Suppliers of surveillance equipment need an outdoor pan-tilt head: a motor unit that stands on a wall or pole bracket and turns a camera housing or lamp carried on top. They sell it to installers, who fit their own housings and drive it from their own decoder. The decoder puts 24 V AC on one or more of five wires (left, right, up, down, automatic scan) against a common wire. Installers work on ladders. They must be able to set all four travel limits from outside, without opening the head. A camera must not sink when the power fails.

This is a middle-priced product. The maker is a metalworking shop that builds camera mounts. New tools must pay for themselves at this volume, and assembly is by hand at a bench with hand tools.

| Need | Target or limit |
|---|---|
| Volume | 5,000 a year |
| Payload | 15 kg, balanced on top |
| Turning moment | tilt 15 N m, pan 8 N m |
| Speed | pan 6°/s, tilt 3°/s |
| Travel | pan 350°; tilt 60° down, 50° up |
| Duty | pan continuous, tilt intermittent |
| Power off | payload stays at any tilt |
| Supply | 24 V AC, 60 Hz, 29 W at most |
| Room, bare head at any tilt | turns within a 250 mm circle, 300 mm high |
| Mass | 6.5 kg at most |
| Weather | rain, and dew inside |
| Bracket | four 3/8 inch bolts on a 132 mm circle |
| Housing | 1/4-20 screws, four at 66 x 63 mm or along the centre line |
| Cable | six cores, sheath 6.5 to 7.5 mm |

## Design

### What 15 kg on top does to the axes

The payload weighs 147 N and sits above the tilt axis, so tilting it makes a moment. My mounting pad lies 65 mm above the axis. At 60° down, a centre of mass 50 mm above the pad gives 147 × 0.115 × sin 60° = 14.6 N m, so the 15 N m target covers a low housing. About the pan axis, the tilt axis's 13 mm offset adds 1.9 N m. That makes 17 N m of overturning moment for the pan bearings.

Pan carries no steady weight moment. Its 8 N m is for wind, friction and starting.

### A platform on two legs

A single side arm would leave one side of the housing free, but it would hang the whole load on one shaft end: 147 N × 62 mm = 9 N m of bending. An inverted U on two legs puts about 75 N on each end, close to a bearing. I choose the U.

The platform cannot sit much lower. At 50° up, its underside clears the rear edge of the cover's raised step by about 3 mm, and they would touch at 54°. The legs also reach 26 mm below the axis at 60° down, while the cover's shoulder lies 25 mm below it, so the cover has scallops of 38 mm radius under the legs.

A long flat housing reaches further back than the platform. With only a 5 mm round on the cover's rear shoulder, it would touch there near 48° up. A flat across that edge lets it pass with nearly 5 mm to spare at 50°, and with 0.5 mm at 53°, the furthest that the limit can be set. The wall follows the flat inside and stays about 2 mm from the pan motor.

### Holding the camera without power

A spur train of 36:1 on the tilt motor would hold only its detent torque times the ratio, 0.25 × 36 = 9 N m. The camera would sink unless I added a brake. A single-start worm holds by friction. Its lead angle is 4.83°, which locks down to a friction coefficient of 0.08, or about 0.04 with the motor's detent.

The worm costs efficiency. The motor gives 2 N m at 18 rpm, and the worm's bearings take up to 0.25. Through 36 teeth at 29 % that leaves 1.75 × 36 × 0.29 = 18 N m rated; at 39 % it peaks at 24. The speed is 18/36 = 0.5 rpm, or 3°/s.

The wheel is phosphor bronze with a 45.2 mm pitch circle. The worm is case-hardened 16MnCr5, ground on its journals. At 15 N m the tooth force is 15/0.0226 = 664 N, which becomes thrust along the worm. Thrust ball bearings at its two ends take it, one for each direction, and a threaded bronze sleeve removes the end float at assembly.

The shaft runs in two 6803 bearings. The one beside the wheel sees about 0.7 kN at 15 N m and 1.1 kN if the drive jams at its peak. Not every maker's 6803 has a static rating above that, and the parts list names only the size, so the rating must be added to it.

### Turning the head round a fixed gear

The pan motor gives 4 N m at 2.5 rpm, too little to drive the head directly. It rides in the head, and its 32-tooth pinion walks round an 80-tooth gear keyed to a fixed spindle. That gives 4 × 2.5 × 0.95 = 9.5 N m peak, which I rate at 8, and 1 rpm or 6°/s. The tooth force is 8/0.04 = 200 N on teeth 9 mm wide.

Two 6004 bearings stand 19.5 mm apart between centres. The overturning moment loads each with 17/0.0195 = 870 N, against a static rating of about 5 kN. The spindle is 20 mm across with a 10 mm bore, and bends at 17,000/736 = 23 MPa at the lower bearing.

### Wires through the middle

Pan travel is under a full turn, so a slip ring would add cost and wearing contacts for nothing. The six cores form a 4.4 mm bundle that rises through the hollow spindle and twists up to 177° each way from mid travel, over about 110 mm of height. They must be fitted at mid travel. A standoff clamp on the relay board ends the twist. The tilt leads hang in a loop that lets the cover lift 70 mm before unplugging, and the four plugs have different sizes.

### Limits set from outside

Two stops slide on a ring round the pedestal, each locked by one screw. They push a lever that hangs from the head between two microswitches. If these touched the hanging lever, early ones would take up to 4° off the 350°. They stand 1.5 mm clear of it, so that early ones allow 350° and late ones about 354°. The lever can swing 17° each way in a 21 mm slot in the body. For tilt, a screwdriver goes through each hollow hub bolt, behind a cap, and turns a brass rod with a finger that presses a switch. O-rings hold the rod. Each switch breaks its own direction and leaves the reverse free. The board is to carry the motor capacitors and the relay that reverses the automatic scan. These aren't in the model yet, and their sizes must be fitted in under the cover.

### Keeping rain out and letting dew leave

The head has a skirt that hangs 4 mm below the top of the pedestal's ring, with a lip seal under the pan bearings. Lip seals also close both tilt shaft exits. Foam lies under the cover and caps. The body has drain holes. The pedestal drains through four gutters and 6 x 1.5 mm rim notches, which stay open on a flat bracket. The board is varnished after soldering, with its sockets masked.

### Making 5,000 a year

Pedestal, lower body, cover, tilt frame and platform are die-cast in A380. Their shapes would take long milling, though whether 5,000 a year carries the dies is still to be costed. They need draft, 1° on the walls of body and cover and more in most cored holes, and pedestal, cover and platform need slides. Machining is left for seats, threads, precise holes and the groove for the stops.

- Spindle, tilt shaft and hubs are turned from 303 stainless, because seals run on them or damp reaches them.
- Pan gear and pinion are hobbed in C45 and 42CrMo4. The worm wheel is hobbed with a throat.
- Motor plate, lever, bracket and caps are stamped from flat stock.
- Pan stops are investment cast in 42CrMo4, since they are small, hooked and highly stressed.
- Harness grommet, cable grommet and pad are moulded EPDM, the terminal box is moulded ASA, and gaskets are die-cut.

Motors, bearings, seals, switches, connectors and screws are bought.

### Building and servicing it

The pedestal gets its harness, spindle and stops. The lower body comes down with its bearings, followed by gear, nut, switches, motor plate and board. The cover is built on its back: wheel, shaft, platform and hubs, then worm, frame and motor. The sleeve is adjusted before the motor closes its access hole. The leads are plugged in, and four screws close the cover. For service the same four screws open it, and both motors are then within reach.

### Check against the brief

- **Volume:** not shown, as cost is not costed. Before release, quotes for dies and moulds must be set against the milling they save, and the unit cost against a middle price.
- **Payload, 15 kg:** met on moment up to 50 mm above the pad, provided that the tilt bearings have the static rating named above. At the rated 18 N m the limit is about 75 mm; a taller load must be lighter.
- **Moments:** met by calculation, tilt 18 and pan 8 N m rated.
- **Speeds:** met, 6 and 3°/s.
- **Pan travel:** met, 350° with switches that trip early and about 354° with late ones.
- **Tilt travel:** met, 60° down and 50° up, with long flat housings too.
- **Duty:** to be tested for heat.
- **Power off:** to be tested under vibration. Pan has only detent and gear friction, so a strong gust may turn it. The brief asks only that the tilt holds, so I accept this to save a brake.
- **Supply:** not shown, and with no margin. At 24 V the motors take 28 of the 29 W, which leaves 1 W for the relay and the board's losses; a relay must be chosen to suit.
- **Room:** met. The platform's corner sweeps a 217 mm circle near 58° down, within 250, and the greatest height is 265 mm (248 when level), within 300.
- **Mass:** met, 5.7 kg of the 6.5 allowed.
- **Weather:** to be tested.
- **Limits from outside:** met, all four.
- **Bracket, housing and cable:** met. The flange has 10 mm holes on 132 mm, the platform 8 mm holes and slots, and the grommet's 6.4 mm bore grips the sheath.

design.py (build123d, millimetres) builds the pieces and their assembly, and ends with product, the parts list, where each made piece names the folder of its shop programs. Its other words: bodies: what moves as one, the first standing still; joins: how the copies of a body hold; joints: a tree, each at 0 in the pose drawn; flexible: thin and springy; stops: copies that meet at the end of a range; couples: gears, screws, belts and cables; followers: pushed along until they touch; cables: drawn only; order: each copy with the way it comes from, and how far; show: about six seconds of the product at work; stands: false if it is held, hung or bolted down; mounted: what a wall, door or bench holds; pushed: stays until it is moved on; carries: the load of its use; yearly: how many are made in a year; spec: the ratings, loads, sizes and flows of such a product; drives: what moves each axis; tools: tool points with their payload. Part 1 of 3:

FILE: design.py
"""Outdoor top-load pan-tilt head, 24 V AC: pedestal, panning body and tilting platform."""
import functools
import math

from build123d import *


def sin(angle):
    return math.sin(math.radians(angle))


def cos(angle):
    return math.cos(math.radians(angle))


def tan(angle):
    return math.tan(math.radians(angle))


# ---- Sizes. Heights (_Z) count from the mounting face; the three housings have their origin there, on the pan axis.
DRAFT, CORE_DRAFT, STOCK, ROOT_R = 1, 2, 0.5, 0.8
PITCH = {2: 0.4, 3: 0.5, 4: 0.7, 5: 0.8}  # ISO coarse threads
FINE_PITCH = 1  # M10 x 1 and M20 x 1
CLEAR = {2: 2.4, 3: 3.4, 4: 4.5, 5: 5.5}  # clearance holes
SINK_D = 6.6  # countersink in which an ISO 7046 M3 head lies just under the face
LEAD_IN, EDGE, REAM_STOCK = 0.5, 0.3, 0.2
PAN_FIT, THIN_FIT, PIN_FIT = 0.02, 0.01, 0.02  # interference of the pan bearings, of the thin ring of the tilt bearing, and of pins

# Pedestal, with its terminal pad toward +x
PEDESTAL_TURN = 108
FLANGE_D, FLANGE_T, FLANGE_CROWN = 150, 8, 0.7
BOLT_PCD, BOLT_D = 132, 10  # four 3/8 inch bolts
RIM_W, DISC_D, SPOKE_W, POCKET_DEPTH = 5, 66, 18, 4.5
SPARE_HOLES = [(46, 10), (36, 5), (56, 4)]  # blind, in the spokes: radius, diameter
DRUM_D, DRUM_WALL = 103, 3.5
RING_D, RING_WALL, RING_Z0, RING_Z1, LEDGE_Z = 112, 4, 42, 56, 45
RING_GROOVE_D, RING_GROOVE_Z, RING_GROOVE_W = 106, 50, 2.5  # inside the ring, for the toes of the stops
WELL_D, WELL_Z, RIB_T = 59, 4, 3
SOCKET_D, SOCKET_BORE, SOCKET_DEPTH, SOCKET_Z, SOCKET_GAP = 28, 22, 3.5, 17, 9  # the spindle's seat, open toward the terminals
SPINDLE_PCD, SPINDLE_BOSS_D, SPINDLE_THREAD_L, SPINDLE_LEAD_D = 35, 10, 10.5, 3.9  # M5, with cored leads
PAD_X, PAD_W, FACE_X, FACE_W, FACE_H, FACE_Z = 50, 58, 52.5, 53, 28, 26.5
WINDOW_W, WINDOW_H, BLOCK_Z = 20, 5, 33
GUTTER_W, GUTTER_R, NOTCH_W, NOTCH_H = 5, (27, 38), 6, 1.5  # each bay of the drum drains through a gutter, a pocket and a notch in the rim
BOX_W, BOX_H, BOX_DEPTH, BOX_WALL, BOX_Z, BOX_SCREW_Y, CHANNEL_W, BOX_EAR = 48, 23, 17, 1.6, 28, 21.5, 6.6, 2
BOX_GASKET_T, BOX_GASKET_GAP, BOX_FOOT_D = 1, 0.8, 5.4
CABLE_D, ENTRY_X, ENTRY_ANGLE, ENTRY_L, ENTRY_H = 6.4, 11, 35, 18, 9.6  # the bore grips a sheathed cable of 6.5 to 7.5, which slants in over the flange
ENTRY_WALL, ENTRY_REACH, ENTRY_SHOULDER, ENTRY_SQUEEZE, ENTRY_RIBS, ENTRY_RIB_Z, ENTRY_SKIN = 1.2, 9, 2, 0.3, (7, 12), 11.6, 0.9
WIRE_D, WIRE_BEND, BUNDLE_R, GROMMET_T, GROMMET_SQUEEZE = 1.4, 5, 1.5, 4.5, 0.5
CLAMP_H, CLAMP_HOLE, CLAMP_PANEL = 17.5, 4, 1.6  # cable clamps
BLOCK_W, BLOCK_H, BLOCK_DEPTH, BLOCK_EAR, BLOCK_EAR_D, BLOCK_SCREW_Y, BLOCK_PITCH = 21.6, 8.4, 9, 2.5, 6, 14, 3.5  # terminal block
STOP_W, STOP_LEG, STOP_HOOK, STOP_TOP, STOP_SCREW_Z, STOP_APART = 9, 5.5, 5, 6, 46.3, 5.6
STOP_TOE, STOP_GAP = 0.7, 1  # the gap between the ring and the outer leg lets the toe pass the ring's lip
FINGER_R, FINGER_T, FINGER_H = 67, 1.8, 7

# Pan bearings and spindle
PAN_BEARING = (20, 42, 12)  # 6004
PAN_SEAL = (25, 42, 6)
HUB_Z, HUB_D, LOWER_BEARING_Z, SPACER_H = 29, 50, 37, 7.5
UPPER_BEARING_Z = LOWER_BEARING_Z + PAN_BEARING[2] + SPACER_H
HUB_SHOULDER_Z, HUB_SHOULDER_D = UPPER_BEARING_Z + PAN_BEARING[2], 36
CLIP_GROOVE_D, CLIP_GROOVE_W, CLIP_T = 44.5, 1.85, 1.75  # DIN 472, 42 mm bore
INNER_SPACER, OUTER_SPACER = (20.2, 25), (37, 41.8)
SPINDLE_Z0, SPINDLE_Z1, SPINDLE_BORE, SPINDLE_PITCH, SPINDLE_FLANGE_D, SPINDLE_FLANGE_T = 14, 94, 10, 1.5, 45, 5
RELIEF_D, RELIEF_W = 17.7, 3
KEY_W, KEY_L, KEY_Z, KEY_SHAFT_DEPTH, KEY_HUB_DEPTH = 6, 10, 74, 3.5, 2.8  # DIN 6885 key

# Pan gears
MODULE, PRESSURE_ANGLE, BACKLASH = 1, 20, 0.1
GEAR_TEETH, PINION_TEETH, GEAR_Z, GEAR_W, GEAR_BOSS_D = 80, 32, 72, 9, 25
PAN_CENTRES = MODULE * (GEAR_TEETH + PINION_TEETH) / 2
PINION_HUB_D, PINION_HUB_H = 16, 7

# Gear motors, 60 mm frame
MOTOR_D, MOTOR_L, MOTOR_OFFSET, MOTOR_PCD, MOTOR_PILOT_D = 60, 60, 12, 50, 18
MOTOR_SHAFT_D, MOTOR_SHAFT_L, MOTOR_PIN_AT, MOTOR_PIN_D = 7, 15, 8, 3
MOTOR_HOLES = [(MOTOR_PCD / 2 * cos(a), MOTOR_OFFSET + MOTOR_PCD / 2 * sin(a)) for a in (45, 135, 225, 315)]
MOTOR_EAR_R, MOTOR_EAR_D, MOTOR_EAR_T = 36.5, 11, 2  # the tilt motor has two ears in place of the tapped holes
MOTOR_EARS = [(side * MOTOR_EAR_R, MOTOR_OFFSET) for side in (1, -1)]

# Lower body
BODY_L, BODY_W, FLAT_L, BODY_CORNER = 200, 137, 134, 7
BODY_Z, SEAM_Z, FLOOR_Z0, FLOOR_Z1, BODY_RIM = 65, 103, 68, 71, 3.5
BODY_WALL, LIP_H, LIP_PLAY, GASKET_T, GASKET_GAP = 5, 5, 0.25, 3, 2
LUG_W, LUG_DEPTH, LUG_Z = 11, 9, 113
COVER_SCREW_X, COVER_SCREW_Z = 49, 107.5
SKIRT_D, SKIRT_WALL, SKIRT_Z = 92, 2.5, 52  # rain skirt inside the ring
DRAIN_D, BODY_DRAINS = 4, [(-86, 8), (36, -55)]  # they and the lever's slot are open downward, so that condensate runs out
PILLAR_D, PILLAR_Z, PILLAR_THREAD, PILLAR_HOLLOW = 10, 88, 11.5, (5.5, 72)
LEAD_D, LEAD_L = 3, 9  # cored lead of an M4 thread
SLEEVE_D, SLEEVE_BORE, SLEEVE_L, SLEEVE_DEPTH = 6, 4.2, 7, 3.2  # hollow dowels
SLEEVE_SEAT, SLEEVE_HOLE = SLEEVE_D - 0.03, SLEEVE_D + 0.02  # press and slip fit
PILLARS, SLEEVED_PILLARS = [(80, -20), (48, -44)], [(30, 48), (-6, -51)]

# Motor plate and relay board
PLATE_T, PLATE_CORNER = 4, 5
PLATE_FREE_HOLE = SLEEVE_D + 0.3  # the first dowel locates the plate; the second, in this hole, only keeps it from turning
PLATE_OUTLINE = [(-33, -58), (66, -58), (87, -24), (87, 26), (68, 48), (38, 55), (23, 55), (23, -19), (-33, -19)]
BOARD_L, BOARD_W, BOARD_T, BOARD_AT, STANDOFF_H, STANDOFF_D = 92, 39, 1.6, (14, -39), 12, 4.2
BOARD_HOLES = [(x, y) for x in (-41, 41) for y in (-14, 14)]
BOARD_Z = PILLAR_Z + STANDOFF_H
SOCKET_PITCH, SOCKET_H = 2.5, 7  # JST XH, drawn without its contacts
SOCKETS = {"J1": (6, 9, 14), "J2": (3, 30, 14), "J3": (7, -26, 14), "J4": (5, -37, 0)}  # ways, x, y; each has its own size, so that no two plugs are swapped
BOARD_CLAMP = (-6, 14)

# Limit lever and switches: x is outward, y across
LEVER_TURN, LEVER_R, LEVER_W, LEVER_T, LEVER_TIP_Z, LEVER_SWING = 222, 63.5, 7, 1.5, 51, 17
PIVOT_Z, PIVOT_D, PIVOT_L, LEVER_EYE_D = 91, 4, 1.6, 10
BRACKET_T, BRACKET_W, BRACKET_FOOT, BRACKET_Z, BRACKET_HOLES = 2, 16, 14.5, 76, [(10, -4), (10, 4)]
BRACKET_R = LEVER_R + PIVOT_L
SWITCH_L, SWITCH_H, SWITCH_T, SWITCH_PITCH, SWITCH_BASE, LEAF_TIP, LEAF_T = 19.8, 10.2, 6.4, 9.5, 2.9, 11.5, 0.3
SWITCH_HINGE, SWITCH_STEP = 3.4, 0.7  # the leaf's hinge stands above the rest of the case
SWITCH_TAGS, TAG_L = (-8, 0, 8), 3.5  # common, normally open, normally closed
# An SS-5GL trips with its leaf 8.0 to 9.6 above its holes and lets go by 10.4; lever and cams can press it to 7.0.
PAN_SWITCH_GAP = 1.5  # between hanging lever and leaf, so that even a switch that trips early allows the full pan travel
PAN_SWITCH_R, PAN_SWITCH_Y = 55, LEVER_W / 2 + LEAF_TIP + PAN_SWITCH_GAP

# Cover
COVER_WALL, SHOULDER_Z, SHOULDER_R, HOUSING_GAP = 3, 158, 5, 0.5
TILT_X, TILT_Z = -13, 183
STEP_L, STEP_W, STEP_CORNER, STEP_EDGE, STEP_FOOT, BLEND = 121, 113, 7, 5, 3.5, 2
HUMP_R, HUMP_Y, HUMP_EDGE, TUNNEL_R, SCALLOP_R = 30, 20, 3.5, 15.5, 38
WORM_CENTRES, WORM_Y, BOSS_D, BOSS_Z = 30, 38, 20.5, 209
WORM_X = TILT_X - WORM_CENTRES
BOSS_ROOM, BOSS_NECK, BOSS_ROOM_Z = 18, 15.5, (191.5, 194)  # round the worm and round its upper bearing
RAMP_W, RAMP_END, RAMP_ANGLE = 20, 37, 32
TILT_BEARING, TILT_SEAL = (17, 26, 5), (20, 26, 4)  # 6803 and its lip seal
TILT_SEAT_Y, CHEEK_Y, CHEEK_R, CHEEK_GAP = 46.8, 44.6, 16.5, 22
TILT_SEATS = {1: (TILT_BEARING[1] - THIN_FIT, TILT_SEAT_Y), -1: (TILT_BEARING[1] + THIN_FIT, TILT_SEAT_Y - 0.15)}  # bore and shoulder: the wheel's side locates, the other floats
BUSH, BUSH_FLANGE_D, BUSH_FLANGE_T, BUSH_Z, BUSH_SEAT_L = (6, 10, 4), 14, 2, 200, 4.5  # ISO 2795 bush
SPOT_FACE_D = BUSH_FLANGE_D + 1
POST_D, POST_DRAFT, POSTS, SLEEVED_POSTS = 8.5, 0.8, [(-67, 51), (22, -38)], [(22, 38), (-49, -36)]
POST_THREADS = [(POSTS, 7.2), (SLEEVED_POSTS, 11.5)]

# Tilt drive
FRAME_Z, FRAME_T, FRAME_RIB_H = 143, 4, 8
FRAME_OUTLINE = [(-73.5, 57.5), (-44, 57.5), (-30, 50), (28.5, 50), (28.5, 32), (23.5, 24), (23.5, -24), (28.5, -32), (28.5, -46.5),
                 (-58.5, -46.5), (-58.5, -12), (-86, 19), (-86, 33), (-73.5, 44)]
FRAME_WINDOW, FRAME_WINDOW_AT, FRAME_CLAMP, EAR_BOSS_D, EAR_BOSS_H = (44, 20), (-14, -28), (-43, -25), 9, 5
WORM_HOUSING_D, WORM_HOUSING_Z, WORM_HOUSING_BORE, WORM_HOUSING_DEPTH = 28, 161, 23, 6
WORM_SLEEVE_THREAD, WORM_SLEEVE_L, WORM_SLEEVE_THREAD_L, WORM_SLEEVE_RELIEF, WORM_SLEEVE_SLOT = 20, 12, 5, (18.4, 2), (3, 1.5)
UPPER_THRUST, LOWER_THRUST, THRUST_RACE_T, THRUST_GAP = (6, 12, 4.5), (12, 21, 5), 1.2, 0.05  # F6-12M and F12-21M
WORM_MODULE, WHEEL_TEETH, WHEEL_HELIX, WHEEL_BACKLASH, WORM_BACKLASH = 1.25, 36, 4.83, 0.08, 0.02
WHEEL_W, WHEEL_D, WHEEL_HUB_D, WHEEL_HUB_H = 11, 49.8, 28, 8
WHEEL_PITCH_D = WORM_MODULE * WHEEL_TEETH / cos(WHEEL_HELIX)
WORM_LEAD, WORM_PITCH_D = math.pi * WORM_MODULE / cos(WHEEL_HELIX), 2 * WORM_CENTRES - WHEEL_PITCH_D
WORM_D, WORM_ROOT_D, WORM_L = 17.2, 11.7, 16
WORM_NECK_D, WORM_COLLAR_D, WORM_COLLAR_H, WORM_Z0, WORM_Z1, WORM_SOCKET_L, WORM_SLOT_L, WORM_SLOT_W = 11.4, 17, 2, 147, 204, 12, 7, MOTOR_PIN_D + 0.2
SHAFT_HALF, SHAFT_MIDDLE_D, SHAFT_HEX, SHAFT_HEX_L, SHAFT_BORE, SHAFT_BORE_L, SHAFT_THREAD_L = 58, 20, 14, 6.5, 8.1, 49, 12
WHEEL_KEY_W, WHEEL_KEY_L, WHEEL_KEY_Y, WHEEL_KEY_SHAFT_DEPTH, WHEEL_KEY_HUB_DEPTH = 5, 18, 34.5, 3, 2.3  # DIN 6885 key
HUB_BOLT_THREAD, HUB_BOLT_L, HUB_BOLT_HEAD_D, HUB_BOLT_HEAD_H, HUB_BOLT_HEX, HUB_BOLT_RELIEF, HUB_BOLT_Y = 10, 10, 18, 5.5, 5, (8.6, 1.6), 58.6
CAM_Y, CAM_D, CAM_REACH, CAM_THREAD, CAM_THREAD_L, CAM_RELIEF, CAM_SLOT = 15, 5, 26.7, 4, 5.5, (3, 1.3), (0.6, 1)
CAM_TRIP, CAM_SPARE = 53, 3  # the latest switch trips with its cam this far from straight down; the slots let a limit be set only this far past the travel
SLOT_W, SLOT_FLOOR, SLOT_SWING = 5.2, -1, 66  # a cam swings this far each way from the middle of its slot
ROD_D, ROD_Y0, ROD_Y1, ROD_FLAT, ROD_SLOT = 8, 10, 47, 3, (1, 1.5)
ROD_RING, ROD_GROOVE, ROD_RING_Y = (5.5, 1.5), (5.6, 2), (33, 39)  # O-rings
TILT_SWITCH_X, TILT_SWITCH_Z, UPRIGHT_W, UPRIGHT_T, UPRIGHT_Z = 30, 168.5, 10, 4.5, 176.5

# Platform, about the tilt axis
TOP_W, TOP_L, LEG_L, TOP_T, TOP_H, TOP_BEVEL = 132, 106, 79, 5, 62, 8
LEG_R, LEG_DROP, LEG_T, LEG_DRAFT, LEG_ROOT_R = 28, 24, 8, 0.6, 3
RECESS, RECESS_Y, RECESS_DEPTH = (40, 35), 32.5, 2  # two, in the underside
EJECTOR_MARKS, EJECTOR_D, EJECTOR_DEPTH = (63, 33), 9, 0.4
CAMERA_HOLES, CAMERA_D, SLOT_L, SLOT_PITCH = (63, 66), 8, 16, 23  # for 1/4-20 screws
MAT_T, MAT_INSET, GROOVE_PITCH, GROOVE_W, GROOVE_DEPTH = 3, 3, 5, 1.2, 0.6
CAP_D, CAP_T, CAP_Y, CAP_SCREWS = 42, 1, 65.7, 34
END_FLANGE_D, END_FLANGE_T, END_PILOT_D, END_PILOT_L, END_PCD = 40, 2.5, 24, 6.2, 32
CAP_GASKET, CAP_RECESS_D, CAP_RECESS = (18.6, 24.8, 1.5), 25, 1
END_L = CAP_Y - TILT_SEAT_Y - TILT_BEARING[2]

PAN_TRAVEL, TILT_RANGE = 350, (-60, 50)
PAN_RANGE = (PEDESTAL_TURN - LEVER_TURN + (360 - PAN_TRAVEL) / 2, PEDESTAL_TURN - LEVER_TURN + (360 + PAN_TRAVEL) / 2)

UP, DOWN = (Align.CENTER, Align.CENTER, Align.MIN), (Align.CENTER, Align.CENTER, Align.MAX)


# ---- Shapes that several pieces use
def polar(radius, angle, across=0):
    return radius * cos(angle) - across * sin(angle), radius * sin(angle) + across * cos(angle)


def facing(origin, way, x_dir=None):
    """A place whose z axis points that way."""
    return Plane(origin, x_dir=x_dir, z_dir=way).location


def outline(points, radius=0):
    with BuildSketch() as plan:
        area = sum(a[0] * b[1] - a[1] * b[0] for a, b in zip(points, [*points[1:], points[0]]))
        Polygon(*(points if area > 0 else points[::-1]), align=None)
        if radius:
            fillet(plan.vertices(), radius)
    return plan.sketch


def rounded(length, width, radius, at=(0, 0), turn=0):
    with BuildSketch() as plan:
        with Locations(at):
            RectangleRounded(length, width, radius, rotation=turn)
    return plan.sketch


def disc(diameter, at=(0, 0)):
    with BuildSketch() as plan:
        with Locations(at):
            Circle(diameter / 2)
    return plan.sketch


def drafted(plan, z0, z1, angle):
    """A plan drawn at z0 and carried to z1, narrowing on the way."""
    way = (0, 0, 1 if z1 > z0 else -1)
    with BuildPart() as prism:
        with BuildSketch(Plane.XY.offset(z0)):
            add(plan)
        extrude(amount=abs(z1 - z0), dir=way)
        draft(prism.faces().filter_by(Plane.XY, reverse=True), Plane((0, 0, z0), z_dir=way), angle)
    return prism.part


def turned(profile):
    """A profile of (radius, z) revolved about z."""
    with BuildPart() as body:
        with BuildSketch(Plane.XZ):
            add(outline(profile))
        revolve(axis=Axis.Z)
    return body.part


def taper(diameter, z0, z1, angle, at=(0, 0)):
    """A round boss or core pin of that diameter at z0, narrowing toward z1 (widening, if the angle is negative)."""
    return Pos(at) * turned([(0, z0), (diameter / 2, z0), (diameter / 2 - abs(z1 - z0) * tan(angle), z1), (0, z1)])


def ring(bore, outside, height, edge=0):
    a, b = bore / 2, outside / 2
    if not edge:
        return turned([(a, 0), (b, 0), (b, height), (a, height)])
    return turned([(a, 0), (b - edge, 0), (b, edge), (b, height - edge), (b - edge, height), (a, height)])


def drilled(diameter, depth):
    """A hole down from z = 0 with the drill's point."""
    return turned([(0, 1), (diameter / 2, 1), (diameter / 2, -depth), (0, -depth - diameter / 2 / tan(59))])


def tapped(size, depth):
    """A blind thread down from z = 0; the tap drill goes two pitches further."""
    core, end = (size - PITCH[size]) / 2, -depth - 2 * PITCH[size]
    return turned([(0, 1), (size / 2, 1), (size / 2, -depth), (core, -depth), (core, end), (0, end - core / tan(59))])


def seat(diameter, depth):
    """A bored seat down from z = 0, with its lead-in."""
    r = diameter / 2
    return turned([(0, 1), (r + LEAD_IN + 1, 1), (r, -LEAD_IN), (r, -depth), (0, -depth)])


def reamed(diameter, depth):
    """A blind seat whose flat drill goes on beyond the reamer."""
    r, pilot = diameter / 2, (diameter - REAM_STOCK) / 2
    return turned([(0, 1), (r + LEAD_IN + 1, 1), (r, -LEAD_IN), (r, -depth), (pilot, -depth), (pilot, -depth - STOCK), (0, -depth - STOCK)])


def at_height(shape, z):
    return shape.edges().filter_by(lambda e: abs(e.bounding_box().min.Z - z) + abs(e.bounding_box().max.Z - z) < 1e-3)


def feet(shape, z):
    """The edges round the bosses and ribs that stand on a floor at that height."""
    floors = shape.faces().filter_by(Plane.XY).filter_by_position(Axis.Z, z - 1e-3, z + 1e-3)
    return [edge for floor in floors for foot in floor.inner_wires() for edge in foot.edges()]


def above(shape, z):
    return shape.edges().filter_by(lambda e: e.bounding_box().min.Z > z)


def sharp(part, edges):
    """Those of the edges at which the two faces make a corner."""
    faces = [(face, face.edges()) for face in part.faces()]

    def corner(edge):
        normals = [face.normal_at(edge @ 0.5) for face, rim in faces if any(edge.is_same(e) for e in rim)]
        return len(normals) == 2 and normals[0].dot(normals[1]) < 0.99

    return ShapeList(edge for edge in edges if corner(edge))


def oval(inset=0):
    """The body's plan at the seam: two flats and two round ends."""
    rise = (BODY_L - FLAT_L) / 2
    radius = (BODY_W ** 2 / 4 + rise ** 2) / (2 * rise)
    y = BODY_W / 2 - inset
    x = BODY_L / 2 - radius + math.sqrt((radius - inset) ** 2 - y ** 2)
    with BuildSketch() as plan:
        with BuildLine():
            for side in (1, -1):
                Line((side * x, side * y), (-side * x, side * y))
                ThreePointArc((side * x, -side * y), (side * (BODY_L / 2 - inset), 0), (side * x, side * y))
        make_face()
        fillet(plan.vertices(), max(BODY_CORNER - inset, 3))
    return plan.sketch


def arch(radius, drop, angle=CORE_DRAFT, at=(0, 0)):
    """A half round whose sides run on down by drop, spreading by the draft."""
    x, y = polar(radius, angle)
    foot = x + (y + drop) * tan(angle)
    with BuildSketch() as plan:
        with BuildLine(Location(at)):
            ThreePointArc((x, y), (0, radius), (-x, y))
            Polyline((-x, y), (-foot, -drop), (foot, -drop), (x, y))
        make_face()
    return plan.sketch


def half_tooth(radius, teeth, module, backlash, helix=0, shift=0):
    """Half the angle that an involute tooth takes up at that radius."""
    pitch = module * teeth / 2 / cos(helix)
    pressure = math.atan(tan(PRESSURE_ANGLE) / cos(helix))
    roll = math.acos(min(pitch * math.cos(pressure) / radius, 1))
    return math.degrees(math.pi / 2 / teeth + (shift * math.tan(pressure) - backlash / 2) / pitch + (math.tan(pressure) - pressure) - (math.tan(roll) - roll))


def toothed(teeth, backlash):
    """The outline of a spur gear, with a tooth on +x."""
    pitch = MODULE * teeth / 2
    tip, root = pitch + MODULE, pitch - 1.25 * MODULE

    def half(radius):
        return half_tooth(radius, teeth, MODULE, backlash)

    with BuildSketch() as plan:
        with BuildLine():
            for k in range(teeth):
                a, step = 360 * k / teeth, 360 / teeth
                ThreePointArc(*(polar(r, a - half(r)) for r in (root, pitch, tip)))
                ThreePointArc(polar(tip, a - half(tip)), polar(tip, a), polar(tip, a + half(tip)))
                ThreePointArc(*(polar(r, a + half(r)) for r in (tip, pitch, root)))
                Line(polar(root, a + half(root)), polar(root, a + step - half(root)))
        make_face()
    return plan.sketch


# ---- Pedestal
SPOKES, BAYS = (45, 135, 225, 315), (0, 90, 180, 270)
SPINDLE_SCREWS = [polar(SPINDLE_PCD / 2, angle) for angle in SPOKES]
BOX_SCREWS = [(FACE_X, y, BOX_Z) for y in (-BOX_SCREW_Y, BOX_SCREW_Y)]
BLOCK_SCREWS = [(FACE_X, y, BLOCK_Z) for y in (-BLOCK_SCREW_Y, BLOCK_SCREW_Y)]
RING_BORE = RING_D - 2 * RING_WALL
ENTRY_AT, ENTRY_Z = (ENTRY_X, (BOX_WALL - BOX_H) / 2), ENTRY_H / 2


@functools.cache
def pedestal_casting():
    flange, drum, inside = FLANGE_D / 2, DRUM_D / 2, DRUM_D / 2 - DRUM_WALL
    rim_h = RING_Z1 - RING_Z0
    with BuildSketch() as pockets:
        Circle(flange - RIM_W)
        Circle(DISC_D / 2, mode=Mode.SUBTRACT)
        for angle in SPOKES[:2]:
            Rectangle(FLANGE_D, SPOKE_W, rotation=angle, mode=Mode.SUBTRACT)
        fillet(pockets.vertices(), 2)
    with BuildPart() as pedestal:
        with BuildSketch(Plane.XZ) as section:
            Polygon((0, 0), (flange - FLANGE_T * tan(CORE_DRAFT), 0), (flange, FLANGE_T), (drum, FLANGE_T + FLANGE_CROWN), (drum, RING_Z0 - 0.4),
                    (RING_D / 2, RING_Z0), (RING_D / 2 - rim_h * tan(DRAFT), RING_Z1), (RING_BORE / 2, RING_Z1),
                    (RING_BORE / 2 - (RING_Z1 - LEDGE_Z) * tan(CORE_DRAFT), LEDGE_Z), (inside, LEDGE_Z), (inside - 1, FLANGE_T),
                    (WELL_D / 2, FLANGE_T), (WELL_D / 2 - 0.5, WELL_Z), (0, WELL_Z), align=None)
            fillet(section.vertices().filter_by(lambda v: abs(v.X - drum) < 0.1 or abs(v.X - inside + 1) < 0.1 or v.Y < 0.1 and v.X > 1), 1)
        revolve(axis=Axis.Z)
        with BuildPart():  # terminal pad
            with BuildSketch(Plane.XY.offset(FLANGE_T)):
                add(outline([(drum * 0.75, -PAD_W / 2 - 0.4), (PAD_X, -PAD_W / 2), (PAD_X, PAD_W / 2), (drum * 0.75, PAD_W / 2 + 0.4)]))
            extrude(amount=RING_Z0 - FLANGE_T)
            add(facing((0, 0, FACE_Z), (1, 0, 0), (0, 1, 0)) * drafted(rounded(FACE_W, FACE_H, 1), PAD_X - 1, FACE_X, 3))
            Cylinder(inside + 1, RING_Z1, align=UP, mode=Mode.SUBTRACT)
        add(pad_hollows(), mode=Mode.SUBTRACT)
        add(taper(SOCKET_D, SOCKET_Z + STOCK, WELL_Z - 1, -CORE_DRAFT))
        for angle, at in zip(SPOKES, SPINDLE_SCREWS):
            add(taper(SPINDLE_BOSS_D, SOCKET_Z + STOCK, WELL_Z - 1, -CORE_DRAFT, at))
            add(drafted(rounded(inside - SPINDLE_PCD / 2 + 2, RIB_T + 1, 0.8, polar((inside + SPINDLE_PCD / 2) / 2 + 1, angle), angle), WELL_Z - 1, SOCKET_Z - 1, 1.5))
        add(taper(SOCKET_BORE - 2 * STOCK, SOCKET_Z + 1, WELL_Z, 1.3), mode=Mode.SUBTRACT)
        add(drafted(rounded(SOCKET_D / 2, SOCKET_GAP, 1, (SOCKET_D / 2, 0)), SOCKET_Z + 1, WELL_Z, CORE_DRAFT), mode=Mode.SUBTRACT)
        for pocket in pockets.sketch.faces():
            add(drafted(pocket, 0, POCKET_DEPTH, 5), mode=Mode.SUBTRACT)
        for floor in (POCKET_DEPTH, WELL_Z):
            fillet(at_height(pedestal.part, floor), ROOT_R)
        add(gutters(), mode=Mode.SUBTRACT)
        for at in SPINDLE_SCREWS:
            add(taper(SPINDLE_LEAD_D, SOCKET_Z + 1, WELL_Z + 1, 1.5, at), mode=Mode.SUBTRACT)
        for angle in BAYS:
            add(drafted(rounded(2 * RIM_W, NOTCH_W, 1, polar(flange - RIM_W / 2, angle), angle), 0, NOTCH_H, 10), mode=Mode.SUBTRACT)
        for angle in SPOKES:
            add(taper(BOLT_D, FLANGE_T + 1, -1, -CORE_DRAFT, polar(BOLT_PCD / 2, angle)), mode=Mode.SUBTRACT)
            for radius, diameter in SPARE_HOLES:
                add(taper(diameter, 0, POCKET_DEPTH, 5, polar(radius, angle)), mode=Mode.SUBTRACT)
        add(terminal_window(), mode=Mode.SUBTRACT)
    return pedestal.part


def pad_hollows():
    """They keep the wall even behind the corners of the terminal pad"""
    return [drafted(rounded(8, 12, 3.5, polar(RING_BORE / 2 - 4.7, angle), angle), LEDGE_Z, FLANGE_T, DRAFT) for angle in (-23, 23)]


def gutters():
    """From the floor of the well into the four pockets under the flange"""
    start, end = GUTTER_R
    return [drafted(rounded(end - start, GUTTER_W, 1.5, polar((start + end) / 2, angle), angle), WELL_Z, FLANGE_T + 1, -5) for angle in BAYS]


def terminal_window():
    return facing((0, 0, BLOCK_Z), (1, 0, 0), (0, 1, 0)) * drafted(rounded(WINDOW_W + 1, WINDOW_H + 1, WINDOW_H / 2), FACE_X + 1, DRUM_D / 2 - 10, CORE_DRAFT)


def make_pedestal():
    with BuildPart() as pedestal:
        add(pedestal_casting())
        with Locations((0, 0, SOCKET_Z)):
            Cylinder(SPINDLE_FLANGE_D / 2 + 1, 2, align=UP, mode=Mode.SUBTRACT)
            add(seat(SOCKET_BORE, SOCKET_DEPTH), mode=Mode.SUBTRACT)
            with Locations(*SPINDLE_SCREWS):
                add(tapped(5, SPINDLE_THREAD_L), mode=Mode.SUBTRACT)
        with Locations((0, 0, RING_GROOVE_Z)):
            Cylinder(RING_GROOVE_D / 2, RING_GROOVE_W, align=UP, mode=Mode.SUBTRACT)
        with Locations(*(facing(at, (1, 0, 0)) for at in BOX_SCREWS + BLOCK_SCREWS)):
            Cylinder(1.5, 14, align=DOWN, mode=Mode.SUBTRACT)
    return pedestal.part


def terminal_box_plan(wall):
    with BuildSketch() as plan:
        Rectangle(BOX_W - 2 * wall, BOX_H - 2 * wall)
        with Locations(*((side * (BOX_SCREW_Y + 5), 0) for side in (1, -1))):
            SlotCenterToCenter(10, CHANNEL_W + 2 * wall, mode=Mode.SUBTRACT)
        fillet(plan.vertices().filter_by(lambda v: abs(v.X) > BOX_W / 2 - wall - 0.1), 0.8)
    return plan.sketch


def terminal_box_form():
    with BuildPart() as form:
        add(drafted(terminal_box_plan(0), 0, BOX_DEPTH, DRAFT))
        fillet(at_height(form.part, BOX_DEPTH), 0.4)
        for side in (1, -1):
            add(drafted(rounded(8.4, CHANNEL_W + 1.6, 2, (side * (BOX_SCREW_Y - 0.2), 0)), 0, BOX_EAR, DRAFT))
    return form.part


def make_terminal_box():
    """Mouth at z = 0. The cable grommet sits in a notch of the lower wall, and two ribs squeeze it against the gasket."""
    with BuildPart() as box:
        add(terminal_box_form())
        with BuildPart(mode=Mode.SUBTRACT) as room:
            add(drafted(terminal_box_plan(BOX_WALL), 0, BOX_DEPTH - BOX_WALL, DRAFT))
            fillet(at_height(room.part, BOX_DEPTH - BOX_WALL), 0.4)
        with Locations((BOX_SCREW_Y, 0, 0), (-BOX_SCREW_Y, 0, 0)):
            Cylinder(BOX_FOOT_D / 2, BOX_GASKET_GAP, align=DOWN)  # feet, which limit the gasket's squeeze
            Cylinder(CLEAR[3] / 2, 2 * BOX_EAR, mode=Mode.SUBTRACT)
        add(drafted(rounded(ENTRY_L, 3 * BOX_WALL, 0.6, ENTRY_AT), 0, ENTRY_H, DRAFT), mode=Mode.SUBTRACT)
        for x in ENTRY_RIBS:
            add(drafted(rounded(ENTRY_WALL, CABLE_D, 0.4, (x, ENTRY_AT[1] + CABLE_D / 2)), BOX_DEPTH - BOX_WALL / 2, ENTRY_RIB_Z, DRAFT))
    return box.part


def entry_core():
    return facing((ENTRY_SKIN - ENTRY_REACH, 0, ENTRY_Z), (1, 0, 0)) * taper(CABLE_D, 0, 4 * ENTRY_L, 0)


def make_cable_grommet():
    """Its bore lies along x, which slants through the box's wall at the origin; the installer pierces the skin at its inner end.
    Body and outer lip hold the edge of the notch between them, and take the cable's pull."""
    wall, back = BOX_WALL / 2, ENTRY_L / 2 + ENTRY_SHOULDER
    low, high = (polar(-ENTRY_REACH, -ENTRY_ANGLE, across) for across in (-CABLE_D / 2 - 0.5, CABLE_D / 2 + ENTRY_WALL))
    ledge = wall + 1.5 * ENTRY_SHOULDER
    with BuildPart() as grommet:
        with BuildSketch():
            add(outline([(back, wall), (back, ledge), (high[0] + (high[1] - ledge) / tan(ENTRY_ANGLE), ledge), high, low, (-back, low[1]), (-back, wall)]), rotation=ENTRY_ANGLE)
        extrude(amount=ENTRY_RIB_Z + ENTRY_SQUEEZE)
        with Locations(Rot(0, 0, ENTRY_ANGLE)):
            Box(ENTRY_L, BOX_WALL, ENTRY_H, align=UP)
            with Locations((0, -wall - ENTRY_WALL / 2)):
                Box(2 * back, ENTRY_WALL, ENTRY_H + ENTRY_SHOULDER, align=UP)
        add(entry_core(), mode=Mode.SUBTRACT)
    return grommet.part


BOX_GASKET, BOX_GASKET_HOLE = (FACE_W - 1, BOX_H + 1), BOX_FOOT_D + 0.2
BOX_GASKET_WINDOW = (2 * BLOCK_SCREW_Y + BLOCK_EAR_D + 0.6, BLOCK_H + 1)


def make_box_gasket():
    with BuildPart() as gasket:
        with BuildSketch():
            RectangleRounded(*BOX_GASKET, 1)
            with Locations((0, BLOCK_Z - BOX_Z)):
                RectangleRounded(*BOX_GASKET_WINDOW, 1, mode=Mode.SUBTRACT)
            with GridLocations(2 * BOX_SCREW_Y, 0, 2, 1):
                Circle(BOX_GASKET_HOLE / 2, mode=Mode.SUBTRACT)
        extrude(amount=BOX_GASKET_T)
    return gasket.part


def make_harness_grommet():
    """Squeezed into the window behind the terminal block, it seals and grips the six cores."""
    with BuildPart() as grommet:
        add(drafted(rounded(WINDOW_W + 1 + 2 * GROMMET_SQUEEZE, WINDOW_H + 1 + 2 * GROMMET_SQUEEZE, WINDOW_H / 2 + GROMMET_SQUEEZE), 0, -GROMMET_T, CORE_DRAFT))
        chamfer(at_height(grommet.part, -GROMMET_T), 2 * GROMMET_SQUEEZE)
        with GridLocations(BLOCK_PITCH, 0, 6, 1):
            Hole(WIRE_D / 2)
    return grommet.part


def pan_stop_casting():
    """A clamp that straddles the ring: x is the radius, y the height, z runs along the ring. The toe in the ring's groove keeps it
    from climbing while its screw is tightened to 2 N m."""
    inner, outer, top = RING_BORE / 2 - 0.02, RING_D / 2 + STOP_GAP, RING_Z1 + STOP_TOP
    hook_z, toe_z0, toe_z1 = LEDGE_Z + 0.3, RING_GROOVE_Z + 0.3, RING_GROOVE_Z + RING_GROOVE_W - 0.2

    def bore(z):
        return inner - (RING_Z1 - z) * tan(CORE_DRAFT), z

    section = outline([(inner - STOP_HOOK, hook_z), bore(hook_z), bore(toe_z0), (inner + STOP_TOE, toe_z0), (inner + STOP_TOE, toe_z1), bore(toe_z1), bore(RING_Z1),
                       (outer, RING_Z1), (outer, RING_Z0 + 0.3), (outer + STOP_LEG, RING_Z0 + 0.3), (outer + STOP_LEG, top), (inner - STOP_HOOK, top)])
    with BuildPart() as stop:
        for side in (1, -1):
            add(drafted(section, 0, side * STOP_W / 2, CORE_DRAFT))
            add(drafted(rounded(2 * (FINGER_R - outer - STOP_LEG), FINGER_H, 1, (outer + STOP_LEG, top - 0.5 - FINGER_H / 2)), 0, side * FINGER_T / 2, CORE_DRAFT))
    return stop.part


def make_pan_stop():
    with BuildPart() as stop:
        add(pan_stop_casting())
        with Locations(facing((RING_D / 2, STOP_SCREW_Z, 0), (1, 0, 0))):
            Cylinder(2, STOP_GAP + STOP_LEG + 1, align=UP, mode=Mode.SUBTRACT)
    return stop.part


# ---- Lower body
JOINT_Z = SEAM_Z - GASKET_GAP
COVER_SCREWS = [(x, side) for side in (-1, 1) for x in (-COVER_SCREW_X, COVER_SCREW_X)]
PAN_SWITCH_SCREWS = [polar(PAN_SWITCH_R + dx * SWITCH_PITCH / 2, LEVER_TURN, side * PAN_SWITCH_Y) for side in (1, -1) for dx in (1, -1)]
BRACKET_SCREWS = [polar(BRACKET_R + x, LEVER_TURN, y) for x, y in BRACKET_HOLES]
LEVER_SLOT = 2 * (LEVER_W / 2 / cos(LEVER_SWING) + (PIVOT_Z - FLOOR_Z0) * tan(LEVER_SWING))


@functools.cache
def lower_body_casting():
    lip = COVER_WALL + LIP_PLAY
    with BuildPart() as room:
        add(drafted(oval(BODY_WALL - 0.2), LUG_Z + 1, FLOOR_Z1, DRAFT))
        fillet(at_height(room.part, FLOOR_Z1), 2 * ROOT_R)
        for x, side in COVER_SCREWS:
            add(drafted(rounded(LUG_W + 1.6, 2 * LUG_DEPTH, 3, (x, side * BODY_W / 2)), FLOOR_Z1, LUG_Z + 1, DRAFT), mode=Mode.SUBTRACT)
    with BuildPart() as body:
        add(drafted(oval(), JOINT_Z, BODY_Z, DRAFT))
        fillet(at_height(body.part, BODY_Z), 1)
        with BuildPart():  # lip, with four lugs that carry the cover
            add(drafted(oval(lip), JOINT_Z, LUG_Z, DRAFT))
            with BuildPart(mode=Mode.INTERSECT):
                with Locations((0, 0, JOINT_Z)):
                    Box(BODY_L, BODY_W, LIP_H, align=UP)
                for x, side in COVER_SCREWS:
                    add(drafted(rounded(LUG_W, 2 * LUG_DEPTH - 2, 2.5, (x, side * BODY_W / 2)), JOINT_Z, LUG_Z, CORE_DRAFT))
        add(room.part, mode=Mode.SUBTRACT)
        add(drafted(oval(BODY_RIM), BODY_Z, FLOOR_Z0, 8), mode=Mode.SUBTRACT)
        skirt, lean = SKIRT_D / 2, (FLOOR_Z0 - SKIRT_Z) * tan(1.5)
        add(turned([(skirt, FLOOR_Z0), (skirt - lean, SKIRT_Z), (skirt - SKIRT_WALL, SKIRT_Z), (skirt - SKIRT_WALL - lean, FLOOR_Z0)]))
        add(taper(HUB_D, HUB_Z, FLOOR_Z0, -1.2))
        for angle in range(0, 360, 60):
            add(drafted(rounded(skirt - HUB_D / 2 + 1, RIB_T, 0.6, polar((skirt + HUB_D / 2) / 2 - 1.5, angle), angle), FLOOR_Z0, SKIRT_Z + 2, 1.5))
        for at in PILLARS + SLEEVED_PILLARS:
            add(taper(PILLAR_D, PILLAR_Z, FLOOR_Z1, -1.5, at))
        add(drafted(rounded(BRACKET_FOOT - 3, BRACKET_W, 3, polar(BRACKET_R + BRACKET_FOOT / 2 + 1.5, LEVER_TURN), LEVER_TURN), FLOOR_Z1, BRACKET_Z, 5))
        fillet(at_height(body.part, FLOOR_Z0), ROOT_R)
        fillet(feet(body.part, FLOOR_Z1), ROOT_R)
        add(taper(PAN_BEARING[1] - 1.2 * STOCK, HUB_Z, HUB_SHOULDER_Z - STOCK, DRAFT), mode=Mode.SUBTRACT)
        add(taper(HUB_SHOULDER_D, FLOOR_Z1, HUB_SHOULDER_Z - 1, -3), mode=Mode.SUBTRACT)
        for at in PILLARS + SLEEVED_PILLARS:
            add(taper(LEAD_D, PILLAR_Z, PILLAR_Z - LEAD_L, 2, at), mode=Mode.SUBTRACT)
            add(taper(PILLAR_HOLLOW[0], FLOOR_Z0, PILLAR_HOLLOW[1], 5, at), mode=Mode.SUBTRACT)
        add(drafted(rounded(LEVER_T + 2, LEVER_SLOT, 0.8, polar(LEVER_R + LEVER_T / 2, LEVER_TURN), LEVER_TURN), FLOOR_Z0, FLOOR_Z1, -4), mode=Mode.SUBTRACT)
        for at in BODY_DRAINS:
            add(taper(DRAIN_D, FLOOR_Z0, FLOOR_Z1, -4, at), mode=Mode.SUBTRACT)
    return body.part


def make_lower_body():
    with BuildPart() as body:
        add(lower_body_casting())
        with Locations(facing((0, 0, HUB_Z), (0, 0, -1))):
            add(seat(PAN_BEARING[1] - PAN_FIT, HUB_SHOULDER_Z - HUB_Z), mode=Mode.SUBTRACT)
        with Locations((0, 0, LOWER_BEARING_Z)):
            Cylinder(CLIP_GROOVE_D / 2, CLIP_GROOVE_W, align=DOWN, mode=Mode.SUBTRACT)
        with Locations(*((x, y, PILLAR_Z) for x, y in PILLARS + SLEEVED_PILLARS)):
            add(tapped(4, PILLAR_THREAD), mode=Mode.SUBTRACT)
        with Locations(*((x, y, PILLAR_Z) for x, y in SLEEVED_PILLARS)):
            add(reamed(SLEEVE_SEAT, SLEEVE_DEPTH), mode=Mode.SUBTRACT)
        with Locations(*((x, y, FLOOR_Z0) for x, y in PAN_SWITCH_SCREWS)):
            Cylinder(1, FLOOR_Z1 - FLOOR_Z0, align=UP, mode=Mode.SUBTRACT)
        with Locations(*((x, y, FLOOR_Z0) for x, y in BRACKET_SCREWS)):
            Cylinder(1.5, BRACKET_Z - FLOOR_Z0, align=UP, mode=Mode.SUBTRACT)
        with Locations(*(facing((x, side * BODY_W / 2, COVER_SCREW_Z), (0, side, 0)) for x, side in COVER_SCREWS)):
            Cylinder(1.5, LUG_DEPTH + 1, align=DOWN, mode=Mode.SUBTRACT)
    return body.part


def make_gasket():
    with BuildPart() as gasket:
        with BuildSketch():
            add(oval())
            add(oval(COVER_WALL + LIP_PLAY), mode=Mode.SUBTRACT)
        extrude(amount=GASKET_T, dir=(0, 0, 1))
    return gasket.part


# ---- Cover. Each of these gives the outside, or with wall the room inside.
def cover_skirt(wall):
    with BuildPart() as skirt:
        add(drafted(oval(wall), SEAM_Z, SHOULDER_Z - wall, DRAFT))
        with Locations((TILT_X, 0, TILT_Z)):
            Cylinder(SCALLOP_R + wall, BODY_L, rotation=(90, 0, 0), mode=Mode.SUBTRACT)
        fillet(at_height(skirt.part, SHOULDER_Z - wall).filter_by(Axis.Y), 2 * SHOULDER_R - wall)
        fillet(sharp(skirt.part, above(skirt.part, SEAM_Z + 1)), SHOULDER_R - wall)
    return skirt.part


def cover_step(wall):
    """The step with its two humps."""
    top, foot = TILT_Z - wall, TILT_Z - SCALLOP_R - 2 * COVER_WALL
    grow = 2 * (SHOULDER_Z - foot) * tan(DRAFT) - 2 * wall
    with BuildPart() as step:
        with BuildSketch(Plane.XZ):
            add(arch(HUMP_R - wall, 2 * COVER_WALL, at=(TILT_X, TILT_Z)))
        extrude(amount=BODY_W, both=True)
        with BuildSketch(Plane.YZ.offset(TILT_X)):
            y, lean = HUMP_Y + wall, 2 * HUMP_R * tan(CORE_DRAFT)
            add(outline([(-y + lean, TILT_Z - 2 * HUMP_R), (y - lean, TILT_Z - 2 * HUMP_R), (y + lean, TILT_Z + 2 * HUMP_R), (-y - lean, TILT_Z + 2 * HUMP_R)]))
        extrude(amount=BODY_L, both=True, mode=Mode.SUBTRACT)
        fillet(above(step.part, TILT_Z).filter_by(GeomType.ELLIPSE), HUMP_EDGE - wall / 2)
        with Locations((0, 0, foot)):
            Box(BODY_L, 2 * BODY_W, top - foot, align=UP)
        add(drafted(rounded(STEP_L + grow, STEP_W + grow, STEP_CORNER - wall), foot, TILT_Z + 2 * HUMP_R, DRAFT), mode=Mode.INTERSECT)
        fillet(at_height(step.part, top).filter_by(lambda e: abs(e.center().X - TILT_X) < HUMP_R + 1 and abs(e.center().Y) < STEP_W / 2 - 2 * STEP_EDGE), BLEND)
        fillet(sharp(step.part, above(step.part, top - 0.01)), STEP_EDGE - wall)
    return step.part


def cover_ramp(wall):
    """One of the two sloping bosses behind the humps, on y = 0."""
    width, end = RAMP_W - 2 * wall, RAMP_END - wall
    with BuildPart() as ramp:
        add(drafted(rounded(end - TILT_X, width, width / 2 - 1, ((end + TILT_X) / 2, 0)), TILT_Z - 2 * COVER_WALL, TILT_Z + 2 * HUMP_R, CORE_DRAFT))
        split(bisect_by=Plane((RAMP_END, 0, TILT_Z + 1.5 - wall / cos(RAMP_ANGLE)), z_dir=(sin(RAMP_ANGLE), 0, cos(RAMP_ANGLE))), keep=Keep.BOTTOM)
        split(bisect_by=Plane.YZ.offset(TILT_X + HUMP_R / 2 - wall), keep=Keep.TOP)
        fillet(above(ramp.part, TILT_Z - 1.5 * COVER_WALL).filter_by(lambda e: e.center().X > TILT_X + HUMP_R / 2 + 1), 1)
    return ramp.part


@functools.cache
def cover_form(wall=0):
    with BuildPart() as form:
        add(cover_skirt(wall))
        add(cover_step(wall))
        if not wall:
            fillet(sharp(form.part, form.edges().filter_by(lambda e: TILT_Z - SCALLOP_R - 1 < e.center().Z < SHOULDER_Z + 1)), STEP_FOOT)
        with BuildSketch(Plane.XZ):
            add(arch(TUNNEL_R - wall, 2 * COVER_WALL, at=(TILT_X, TILT_Z)))
        extrude(amount=HUMP_Y + 3 * COVER_WALL, both=True)
        with BuildPart() as boss:
            if wall:
                add(taper(BOSS_ROOM, BOSS_ROOM_Z[0], TILT_Z - 2 * COVER_WALL, -DRAFT, (WORM_X, WORM_Y)))
                add(Pos(WORM_X, WORM_Y) * turned([(0, BOSS_ROOM_Z[0]), (BOSS_ROOM / 2, BOSS_ROOM_Z[0]), (BOSS_NECK / 2 + 0.1, BOSS_ROOM_Z[1]), (BOSS_NECK / 2, BUSH_Z - STOCK), (0, BUSH_Z - STOCK)]))
            else:
                add(taper(BOSS_D, BOSS_Z, TILT_Z - 2 * COVER_WALL, -DRAFT, (WORM_X, WORM_Y)))
                fillet(at_height(boss.part, BOSS_Z), 1)
        with Locations((0, WORM_Y, 0), (0, -WORM_Y, 0)):
            add(cover_ramp(wall))
        if not wall:
            fillet(sharp(form.part, above(form.part, TILT_Z - COVER_WALL)), BLEND - 0.5)
        slope = TILT_RANGE[1] + CAM_SPARE  # a flat on the rear shoulder clears a long flat housing at the furthest limit that can be set
        with Locations(facing((TILT_X, 0, TILT_Z), (sin(slope), 0, cos(slope))) * Pos(0, 0, TOP_H + MAT_T - HOUSING_GAP - wall)):
            Box(2 * BODY_L, 2 * BODY_L, BODY_L, align=UP, mode=Mode.SUBTRACT)
    return form.part

def cover_cheek():
    """The bearing boss inside the +y hump; two ribs on it are the bearing's shoulder."""
    with BuildPart() as cheek:
        with BuildSketch(Plane((TILT_X, CHEEK_Y - 1, TILT_Z), x_dir=(1, 0, 0), z_dir=(0, 1, 0))):
            add(arch(CHEEK_R, HUMP_R))
        extrude(amount=STEP_W / 2 - CHEEK_Y, dir=(0, 1, 0))
        split(bisect_by=Plane((0, CHEEK_Y, TILT_Z), z_dir=(0, cos(1.5), sin(1.5))), keep=Keep.TOP)
        add(drafted(rounded(CHEEK_GAP - 0.2, 10, 0.8, (TILT_X, TILT_SEAT_Y - 4.4)), TILT_Z - CHEEK_R - 1, TILT_Z + HUMP_R + 1, DRAFT), mode=Mode.SUBTRACT)
    return cheek.part


def bearing_core(side, end=STEP_W):
    """What the slide on that side cores out for bearing and seal."""
    mouth, r = STEP_W / 2 + 1, TILT_BEARING[1] / 2 - 0.3
    with BuildPart() as core:
        add(turned([(0, end), (r + 1, end), (r, mouth), (r - 0.4, CHEEK_Y - 1), (0, CHEEK_Y - 1)]))
        with Locations(*((way * (CHEEK_GAP + r) / 2, 0, TILT_SEAT_Y + STOCK) for way in (1, -1))):
            Box(r, 2 * r, r, align=DOWN, mode=Mode.SUBTRACT)
    return facing((TILT_X, 0, TILT_Z), (0, side, 0), (1, 0, 0)) * core.part


@functools.cache
def cover_room():
    with BuildPart() as room:
        add(cover_form(COVER_WALL))
        add(cover_cheek(), mode=Mode.SUBTRACT)
        add(mirror(cover_cheek(), Plane.XZ, mode=Mode.PRIVATE), mode=Mode.SUBTRACT)
        for at in POSTS + SLEEVED_POSTS:
            add(taper(POST_D, FRAME_Z + FRAME_T, TILT_Z + HUMP_R, -POST_DRAFT, at), mode=Mode.SUBTRACT)
        for x, side in COVER_SCREWS:  # ribs that stand on the lower body's lugs
            add(drafted(rounded(RIB_T + 1, 2 * LUG_DEPTH - 1, 1.2, (x, side * BODY_W / 2)), SHOULDER_Z, LUG_Z, DRAFT), mode=Mode.SUBTRACT)
        add(taper(BUSH[1] - 2 * STOCK, BUSH_Z - 1, BUSH_Z + BUSH[2] + 1.5, 3, (WORM_X, WORM_Y)))
    return room.part


@functools.cache
def cover_casting():
    with BuildPart() as cover:
        add(cover_form())
        add(cover_room(), mode=Mode.SUBTRACT)
        for side in (1, -1):
            add(bearing_core(side), mode=Mode.SUBTRACT)
    return cover.part


SIDE_Y = STEP_W / 2 - (TILT_Z - SHOULDER_Z) * tan(DRAFT)
COVER_SCREW_Y = BODY_W / 2 - (COVER_SCREW_Z - SEAM_Z) * tan(DRAFT)


def make_cover():
    with BuildPart() as cover:
        add(cover_casting())
        for side, (bore, shoulder) in TILT_SEATS.items():
            add(facing((TILT_X, side * SIDE_Y, TILT_Z), (0, side, 0)) * seat(bore, SIDE_Y - shoulder), mode=Mode.SUBTRACT)
        with Locations(facing((WORM_X, WORM_Y, BUSH_Z), (0, 0, -1))):
            Cylinder(SPOT_FACE_D / 2, 1, align=UP, mode=Mode.SUBTRACT)
            add(reamed(BUSH[1], BUSH_SEAT_L), mode=Mode.SUBTRACT)
        for places, thread in POST_THREADS:
            with Locations(*(facing((x, y, FRAME_Z + FRAME_T), (0, 0, -1)) for x, y in places)):
                add(tapped(4, thread), mode=Mode.SUBTRACT)
        with Locations(*(facing((x, y, FRAME_Z + FRAME_T), (0, 0, -1)) for x, y in SLEEVED_POSTS)):
            add(reamed(SLEEVE_SEAT, SLEEVE_DEPTH), mode=Mode.SUBTRACT)
        with Locations(*(facing((x, side * COVER_SCREW_Y, COVER_SCREW_Z), (0, side, 0)) for x, side in COVER_SCREWS)):
            CounterSinkHole(CLEAR[3] / 2, SINK_D / 2, COVER_WALL + 1, 90)
    return cover.part


# ---- Platform
UNDER = TOP_H - TOP_T
END_SCREWS = [polar(END_PCD / 2, a) for a in (55, 125, 235, 305)]
CAP_HOLES = [(-CAP_SCREWS / 2, 0), (CAP_SCREWS / 2, 0)]


def six_sided(inset=0):
    x, y, tip = LEG_L / 2 - inset, TOP_W / 2 - inset, TOP_L / 2 - inset
    return [(tip, 0), (x, y), (-x, y), (-tip, 0), (-x, -y), (x, -y)]


def camera_holes():
    with BuildSketch() as holes:
        with GridLocations(*CAMERA_HOLES, 2, 2):
            Circle(CAMERA_D / 2)
        with GridLocations(SLOT_PITCH, 0, 3, 1):
            SlotOverall(SLOT_L, CAMERA_D)
    return holes.sketch


def hub_core(side, end=TOP_W):
    """What the slide on that side cores out for the end hub."""
    recess, bore, floor = END_FLANGE_D / 2 - 0.2, END_PILOT_D / 2 - STOCK, CAP_Y - END_FLANGE_T + STOCK
    inner = TOP_W / 2 - LEG_T - 1
    return facing((0, 0, 0), (0, side, 0)) * turned([(0, end), (recess + 1, end), (recess, CAP_Y + 1), (recess - 0.2, floor), (bore, floor), (bore - 0.3, inner), (0, inner)])


@functools.cache
def platform_casting():
    centre = LEG_R - LEG_DROP
    reach = math.hypot(LEG_L / 2, UNDER - centre)
    touch = math.degrees(math.atan2(UNDER - centre, LEG_L / 2) - math.acos(LEG_R / reach))
    x, z = LEG_R * cos(touch), centre + LEG_R * sin(touch)
    lean = (UNDER + LEG_DROP + 1) * tan(LEG_DRAFT)
    with BuildPart() as platform:
        with BuildSketch(Plane.XZ):
            with BuildLine():
                Polyline((x, z), (LEG_L / 2, UNDER), (-LEG_L / 2, UNDER), (-x, z))
                ThreePointArc((-x, z), (0, -LEG_DROP), (x, z))
            make_face()
        extrude(amount=TOP_W, both=True)
        with BuildSketch(Plane.YZ) as front:
            outer, inner = TOP_W / 2, TOP_W / 2 - LEG_T
            for side in (1, -1):
                add(outline([(side * y, h) for y, h in ((outer, UNDER), (outer - lean, -LEG_DROP - 1), (inner + lean, -LEG_DROP - 1), (inner, UNDER))]))
        extrude(amount=TOP_L, both=True, mode=Mode.INTERSECT)
        with BuildPart():
            with BuildSketch(Plane.XY.offset(UNDER)):
                add(outline(six_sided()))
            with BuildSketch(Plane.XY.offset(TOP_H)):
                add(outline([(px - math.copysign(TOP_T * tan(TOP_BEVEL), px), py * (1 - TOP_T * tan(CORE_DRAFT) / outer)) for px, py in six_sided()]))
            loft(ruled=True)
        fillet(at_height(platform.part, UNDER).filter_by(Axis.X).filter_by(lambda e: abs(e.center().Y) < inner + 1), LEG_ROOT_R)
        for side in (1, -1):
            with BuildPart(mode=Mode.SUBTRACT) as recess:
                add(drafted(rounded(*RECESS, 3, (0, side * RECESS_Y)), UNDER, UNDER + RECESS_DEPTH, 10))
                fillet(at_height(recess.part, UNDER + RECESS_DEPTH), ROOT_R)
        with Locations((0, 0, UNDER)):
            with GridLocations(*EJECTOR_MARKS, 2, 2):
                Cylinder(EJECTOR_D / 2, EJECTOR_DEPTH, align=UP, mode=Mode.SUBTRACT)
        for hole in camera_holes().faces():
            add(drafted(hole, TOP_H, UNDER, -CORE_DRAFT), mode=Mode.SUBTRACT)
        for side in (1, -1):
            add(hub_core(side), mode=Mode.SUBTRACT)
    return platform.part


def make_platform():
    with BuildPart() as platform:
        add(platform_casting())
        for side in (1, -1):
            with Locations(facing((0, side * (CAP_Y - END_FLANGE_T), 0), (0, side, 0), (1, 0, 0))):
                Cylinder(END_FLANGE_D / 2 + 0.2, LEG_T, align=UP, mode=Mode.SUBTRACT)
                add(seat(END_PILOT_D, LEG_T), mode=Mode.SUBTRACT)
                with Locations(*END_SCREWS, *CAP_HOLES):
                    Cylinder(1.5, LEG_T, align=DOWN, mode=Mode.SUBTRACT)
    return platform.part


def make_pad():
    with BuildPart() as pad:
        with BuildSketch():
            add(outline(six_sided(MAT_INSET + 0.5), 2))
            add(camera_holes(), mode=Mode.SUBTRACT)
        extrude(amount=MAT_T)
        with BuildSketch(Plane.XY.offset(MAT_T)):
            with Locations(Rot(0, 0, 45)):
                with GridLocations(GROOVE_PITCH, 0, 27, 1):
                    Rectangle(GROOVE_W, 2 * TOP_W)
        extrude(amount=-GROOVE_DEPTH, mode=Mode.SUBTRACT)
    return pad.part


def make_hub_cap():
    with BuildPart() as cap:
        Cylinder(CAP_D / 2, CAP_T, align=UP)
        with Locations(*CAP_HOLES):
            Hole(CLEAR[3] / 2)
    return cap.part


# ---- Pan drive
COLLAR_D, JOURNAL_D, THREAD_Z = PAN_SEAL[0], PAN_BEARING[0], GEAR_Z + GEAR_W
SPINDLE_PILOT_D, COLLAR_Z = SOCKET_BORE - 0.03, SOCKET_Z + SPINDLE_FLANGE_T
PLATE_Z1 = PILLAR_Z + PLATE_T


def spindle_profile():
    pilot, flange, collar, journal = SPINDLE_PILOT_D / 2, SPINDLE_FLANGE_D / 2, COLLAR_D / 2, JOURNAL_D / 2
    return [(pilot - LEAD_IN, SPINDLE_Z0), (pilot, SPINDLE_Z0 + LEAD_IN), (pilot, SOCKET_Z), (flange, SOCKET_Z), (flange, COLLAR_Z), (collar, COLLAR_Z),
            (collar, LOWER_BEARING_Z - 1), (collar - 0.5, LOWER_BEARING_Z), (journal, LOWER_BEARING_Z), (journal, THREAD_Z - 0.5), (RELIEF_D / 2, THREAD_Z - 0.5),
            (RELIEF_D / 2, THREAD_Z - 0.5 + RELIEF_W), (journal, THREAD_Z - 0.5 + RELIEF_W), (journal, SPINDLE_Z1 - 1.2), (journal - 1.2, SPINDLE_Z1)]


def make_spindle():
    """Flanged, and bored straight through for the harness. M20 x 1.5 at the top."""
    with BuildPart() as spindle:
        add(turned([(SPINDLE_BORE / 2, SPINDLE_Z0), *spindle_profile(), (SPINDLE_BORE / 2, SPINDLE_Z1)]))
        with Locations(*((x, y, COLLAR_Z) for x, y in SPINDLE_SCREWS)):
            Hole(CLEAR[5] / 2, SPINDLE_FLANGE_T)
        with BuildSketch(Plane.YZ.offset(JOURNAL_D / 2 - KEY_SHAFT_DEPTH)):
            with Locations((0, KEY_Z)):
                SlotOverall(KEY_L, KEY_W, rotation=90)
        extrude(amount=KEY_W, mode=Mode.SUBTRACT)
    return spindle.part


def make_inner_spacer():
    with BuildPart() as spacer:
        add(ring(*INNER_SPACER, SPACER_H, EDGE))
    return spacer.part


def make_outer_spacer():
    with BuildPart() as spacer:
        add(ring(*OUTER_SPACER, SPACER_H, EDGE))
    return spacer.part


GEAR_BORE, GEAR_BOSS_H = JOURNAL_D + 0.03, GEAR_Z - HUB_SHOULDER_Z


def make_pan_gear():
    """Fixed to the spindle; its boss, which the keyway cuts right through, clamps the inner rings of the bearings."""
    with BuildPart() as gear:
        with BuildSketch():
            add(toothed(GEAR_TEETH, BACKLASH))
        extrude(amount=GEAR_W, dir=(0, 0, 1))
        Cylinder(GEAR_BOSS_D / 2, GEAR_BOSS_H, align=DOWN)
        with Locations(facing((0, 0, -GEAR_BOSS_H), (0, 0, -1))):
            add(seat(GEAR_BORE, 2 * GEAR_W), mode=Mode.SUBTRACT)
        Box(JOURNAL_D / 2 + KEY_HUB_DEPTH, KEY_W, 3 * GEAR_W, align=(Align.MIN, Align.CENTER, Align.CENTER), mode=Mode.SUBTRACT)
    return gear.part


PINION_PIN_Z = PLATE_Z1 - MOTOR_PIN_AT - GEAR_Z


def make_pan_pinion():
    with BuildPart() as pinion:
        with BuildSketch():
            add(toothed(PINION_TEETH, BACKLASH))
        extrude(amount=GEAR_W, dir=(0, 0, 1))
        Cylinder(PINION_HUB_D / 2, GEAR_W + PINION_HUB_H, align=UP)
        chamfer(pinion.edges().group_by(Axis.Z)[-1], LEAD_IN)
        with Locations((0, 0, GEAR_W + PINION_HUB_H)):
            add(seat(MOTOR_SHAFT_D, 2 * GEAR_W), mode=Mode.SUBTRACT)
        with Locations((0, 0, PINION_PIN_Z)):
            Cylinder((MOTOR_PIN_D - PIN_FIT) / 2, PINION_HUB_D + 1, rotation=(0, 90, 0), mode=Mode.SUBTRACT)
    return pinion.part


STANDOFFS = [(BOARD_AT[0] + x, BOARD_AT[1] + y) for x, y in BOARD_HOLES]
PAN_MOTOR_SCREWS = [(PAN_CENTRES + x, y) for x, y in MOTOR_HOLES]
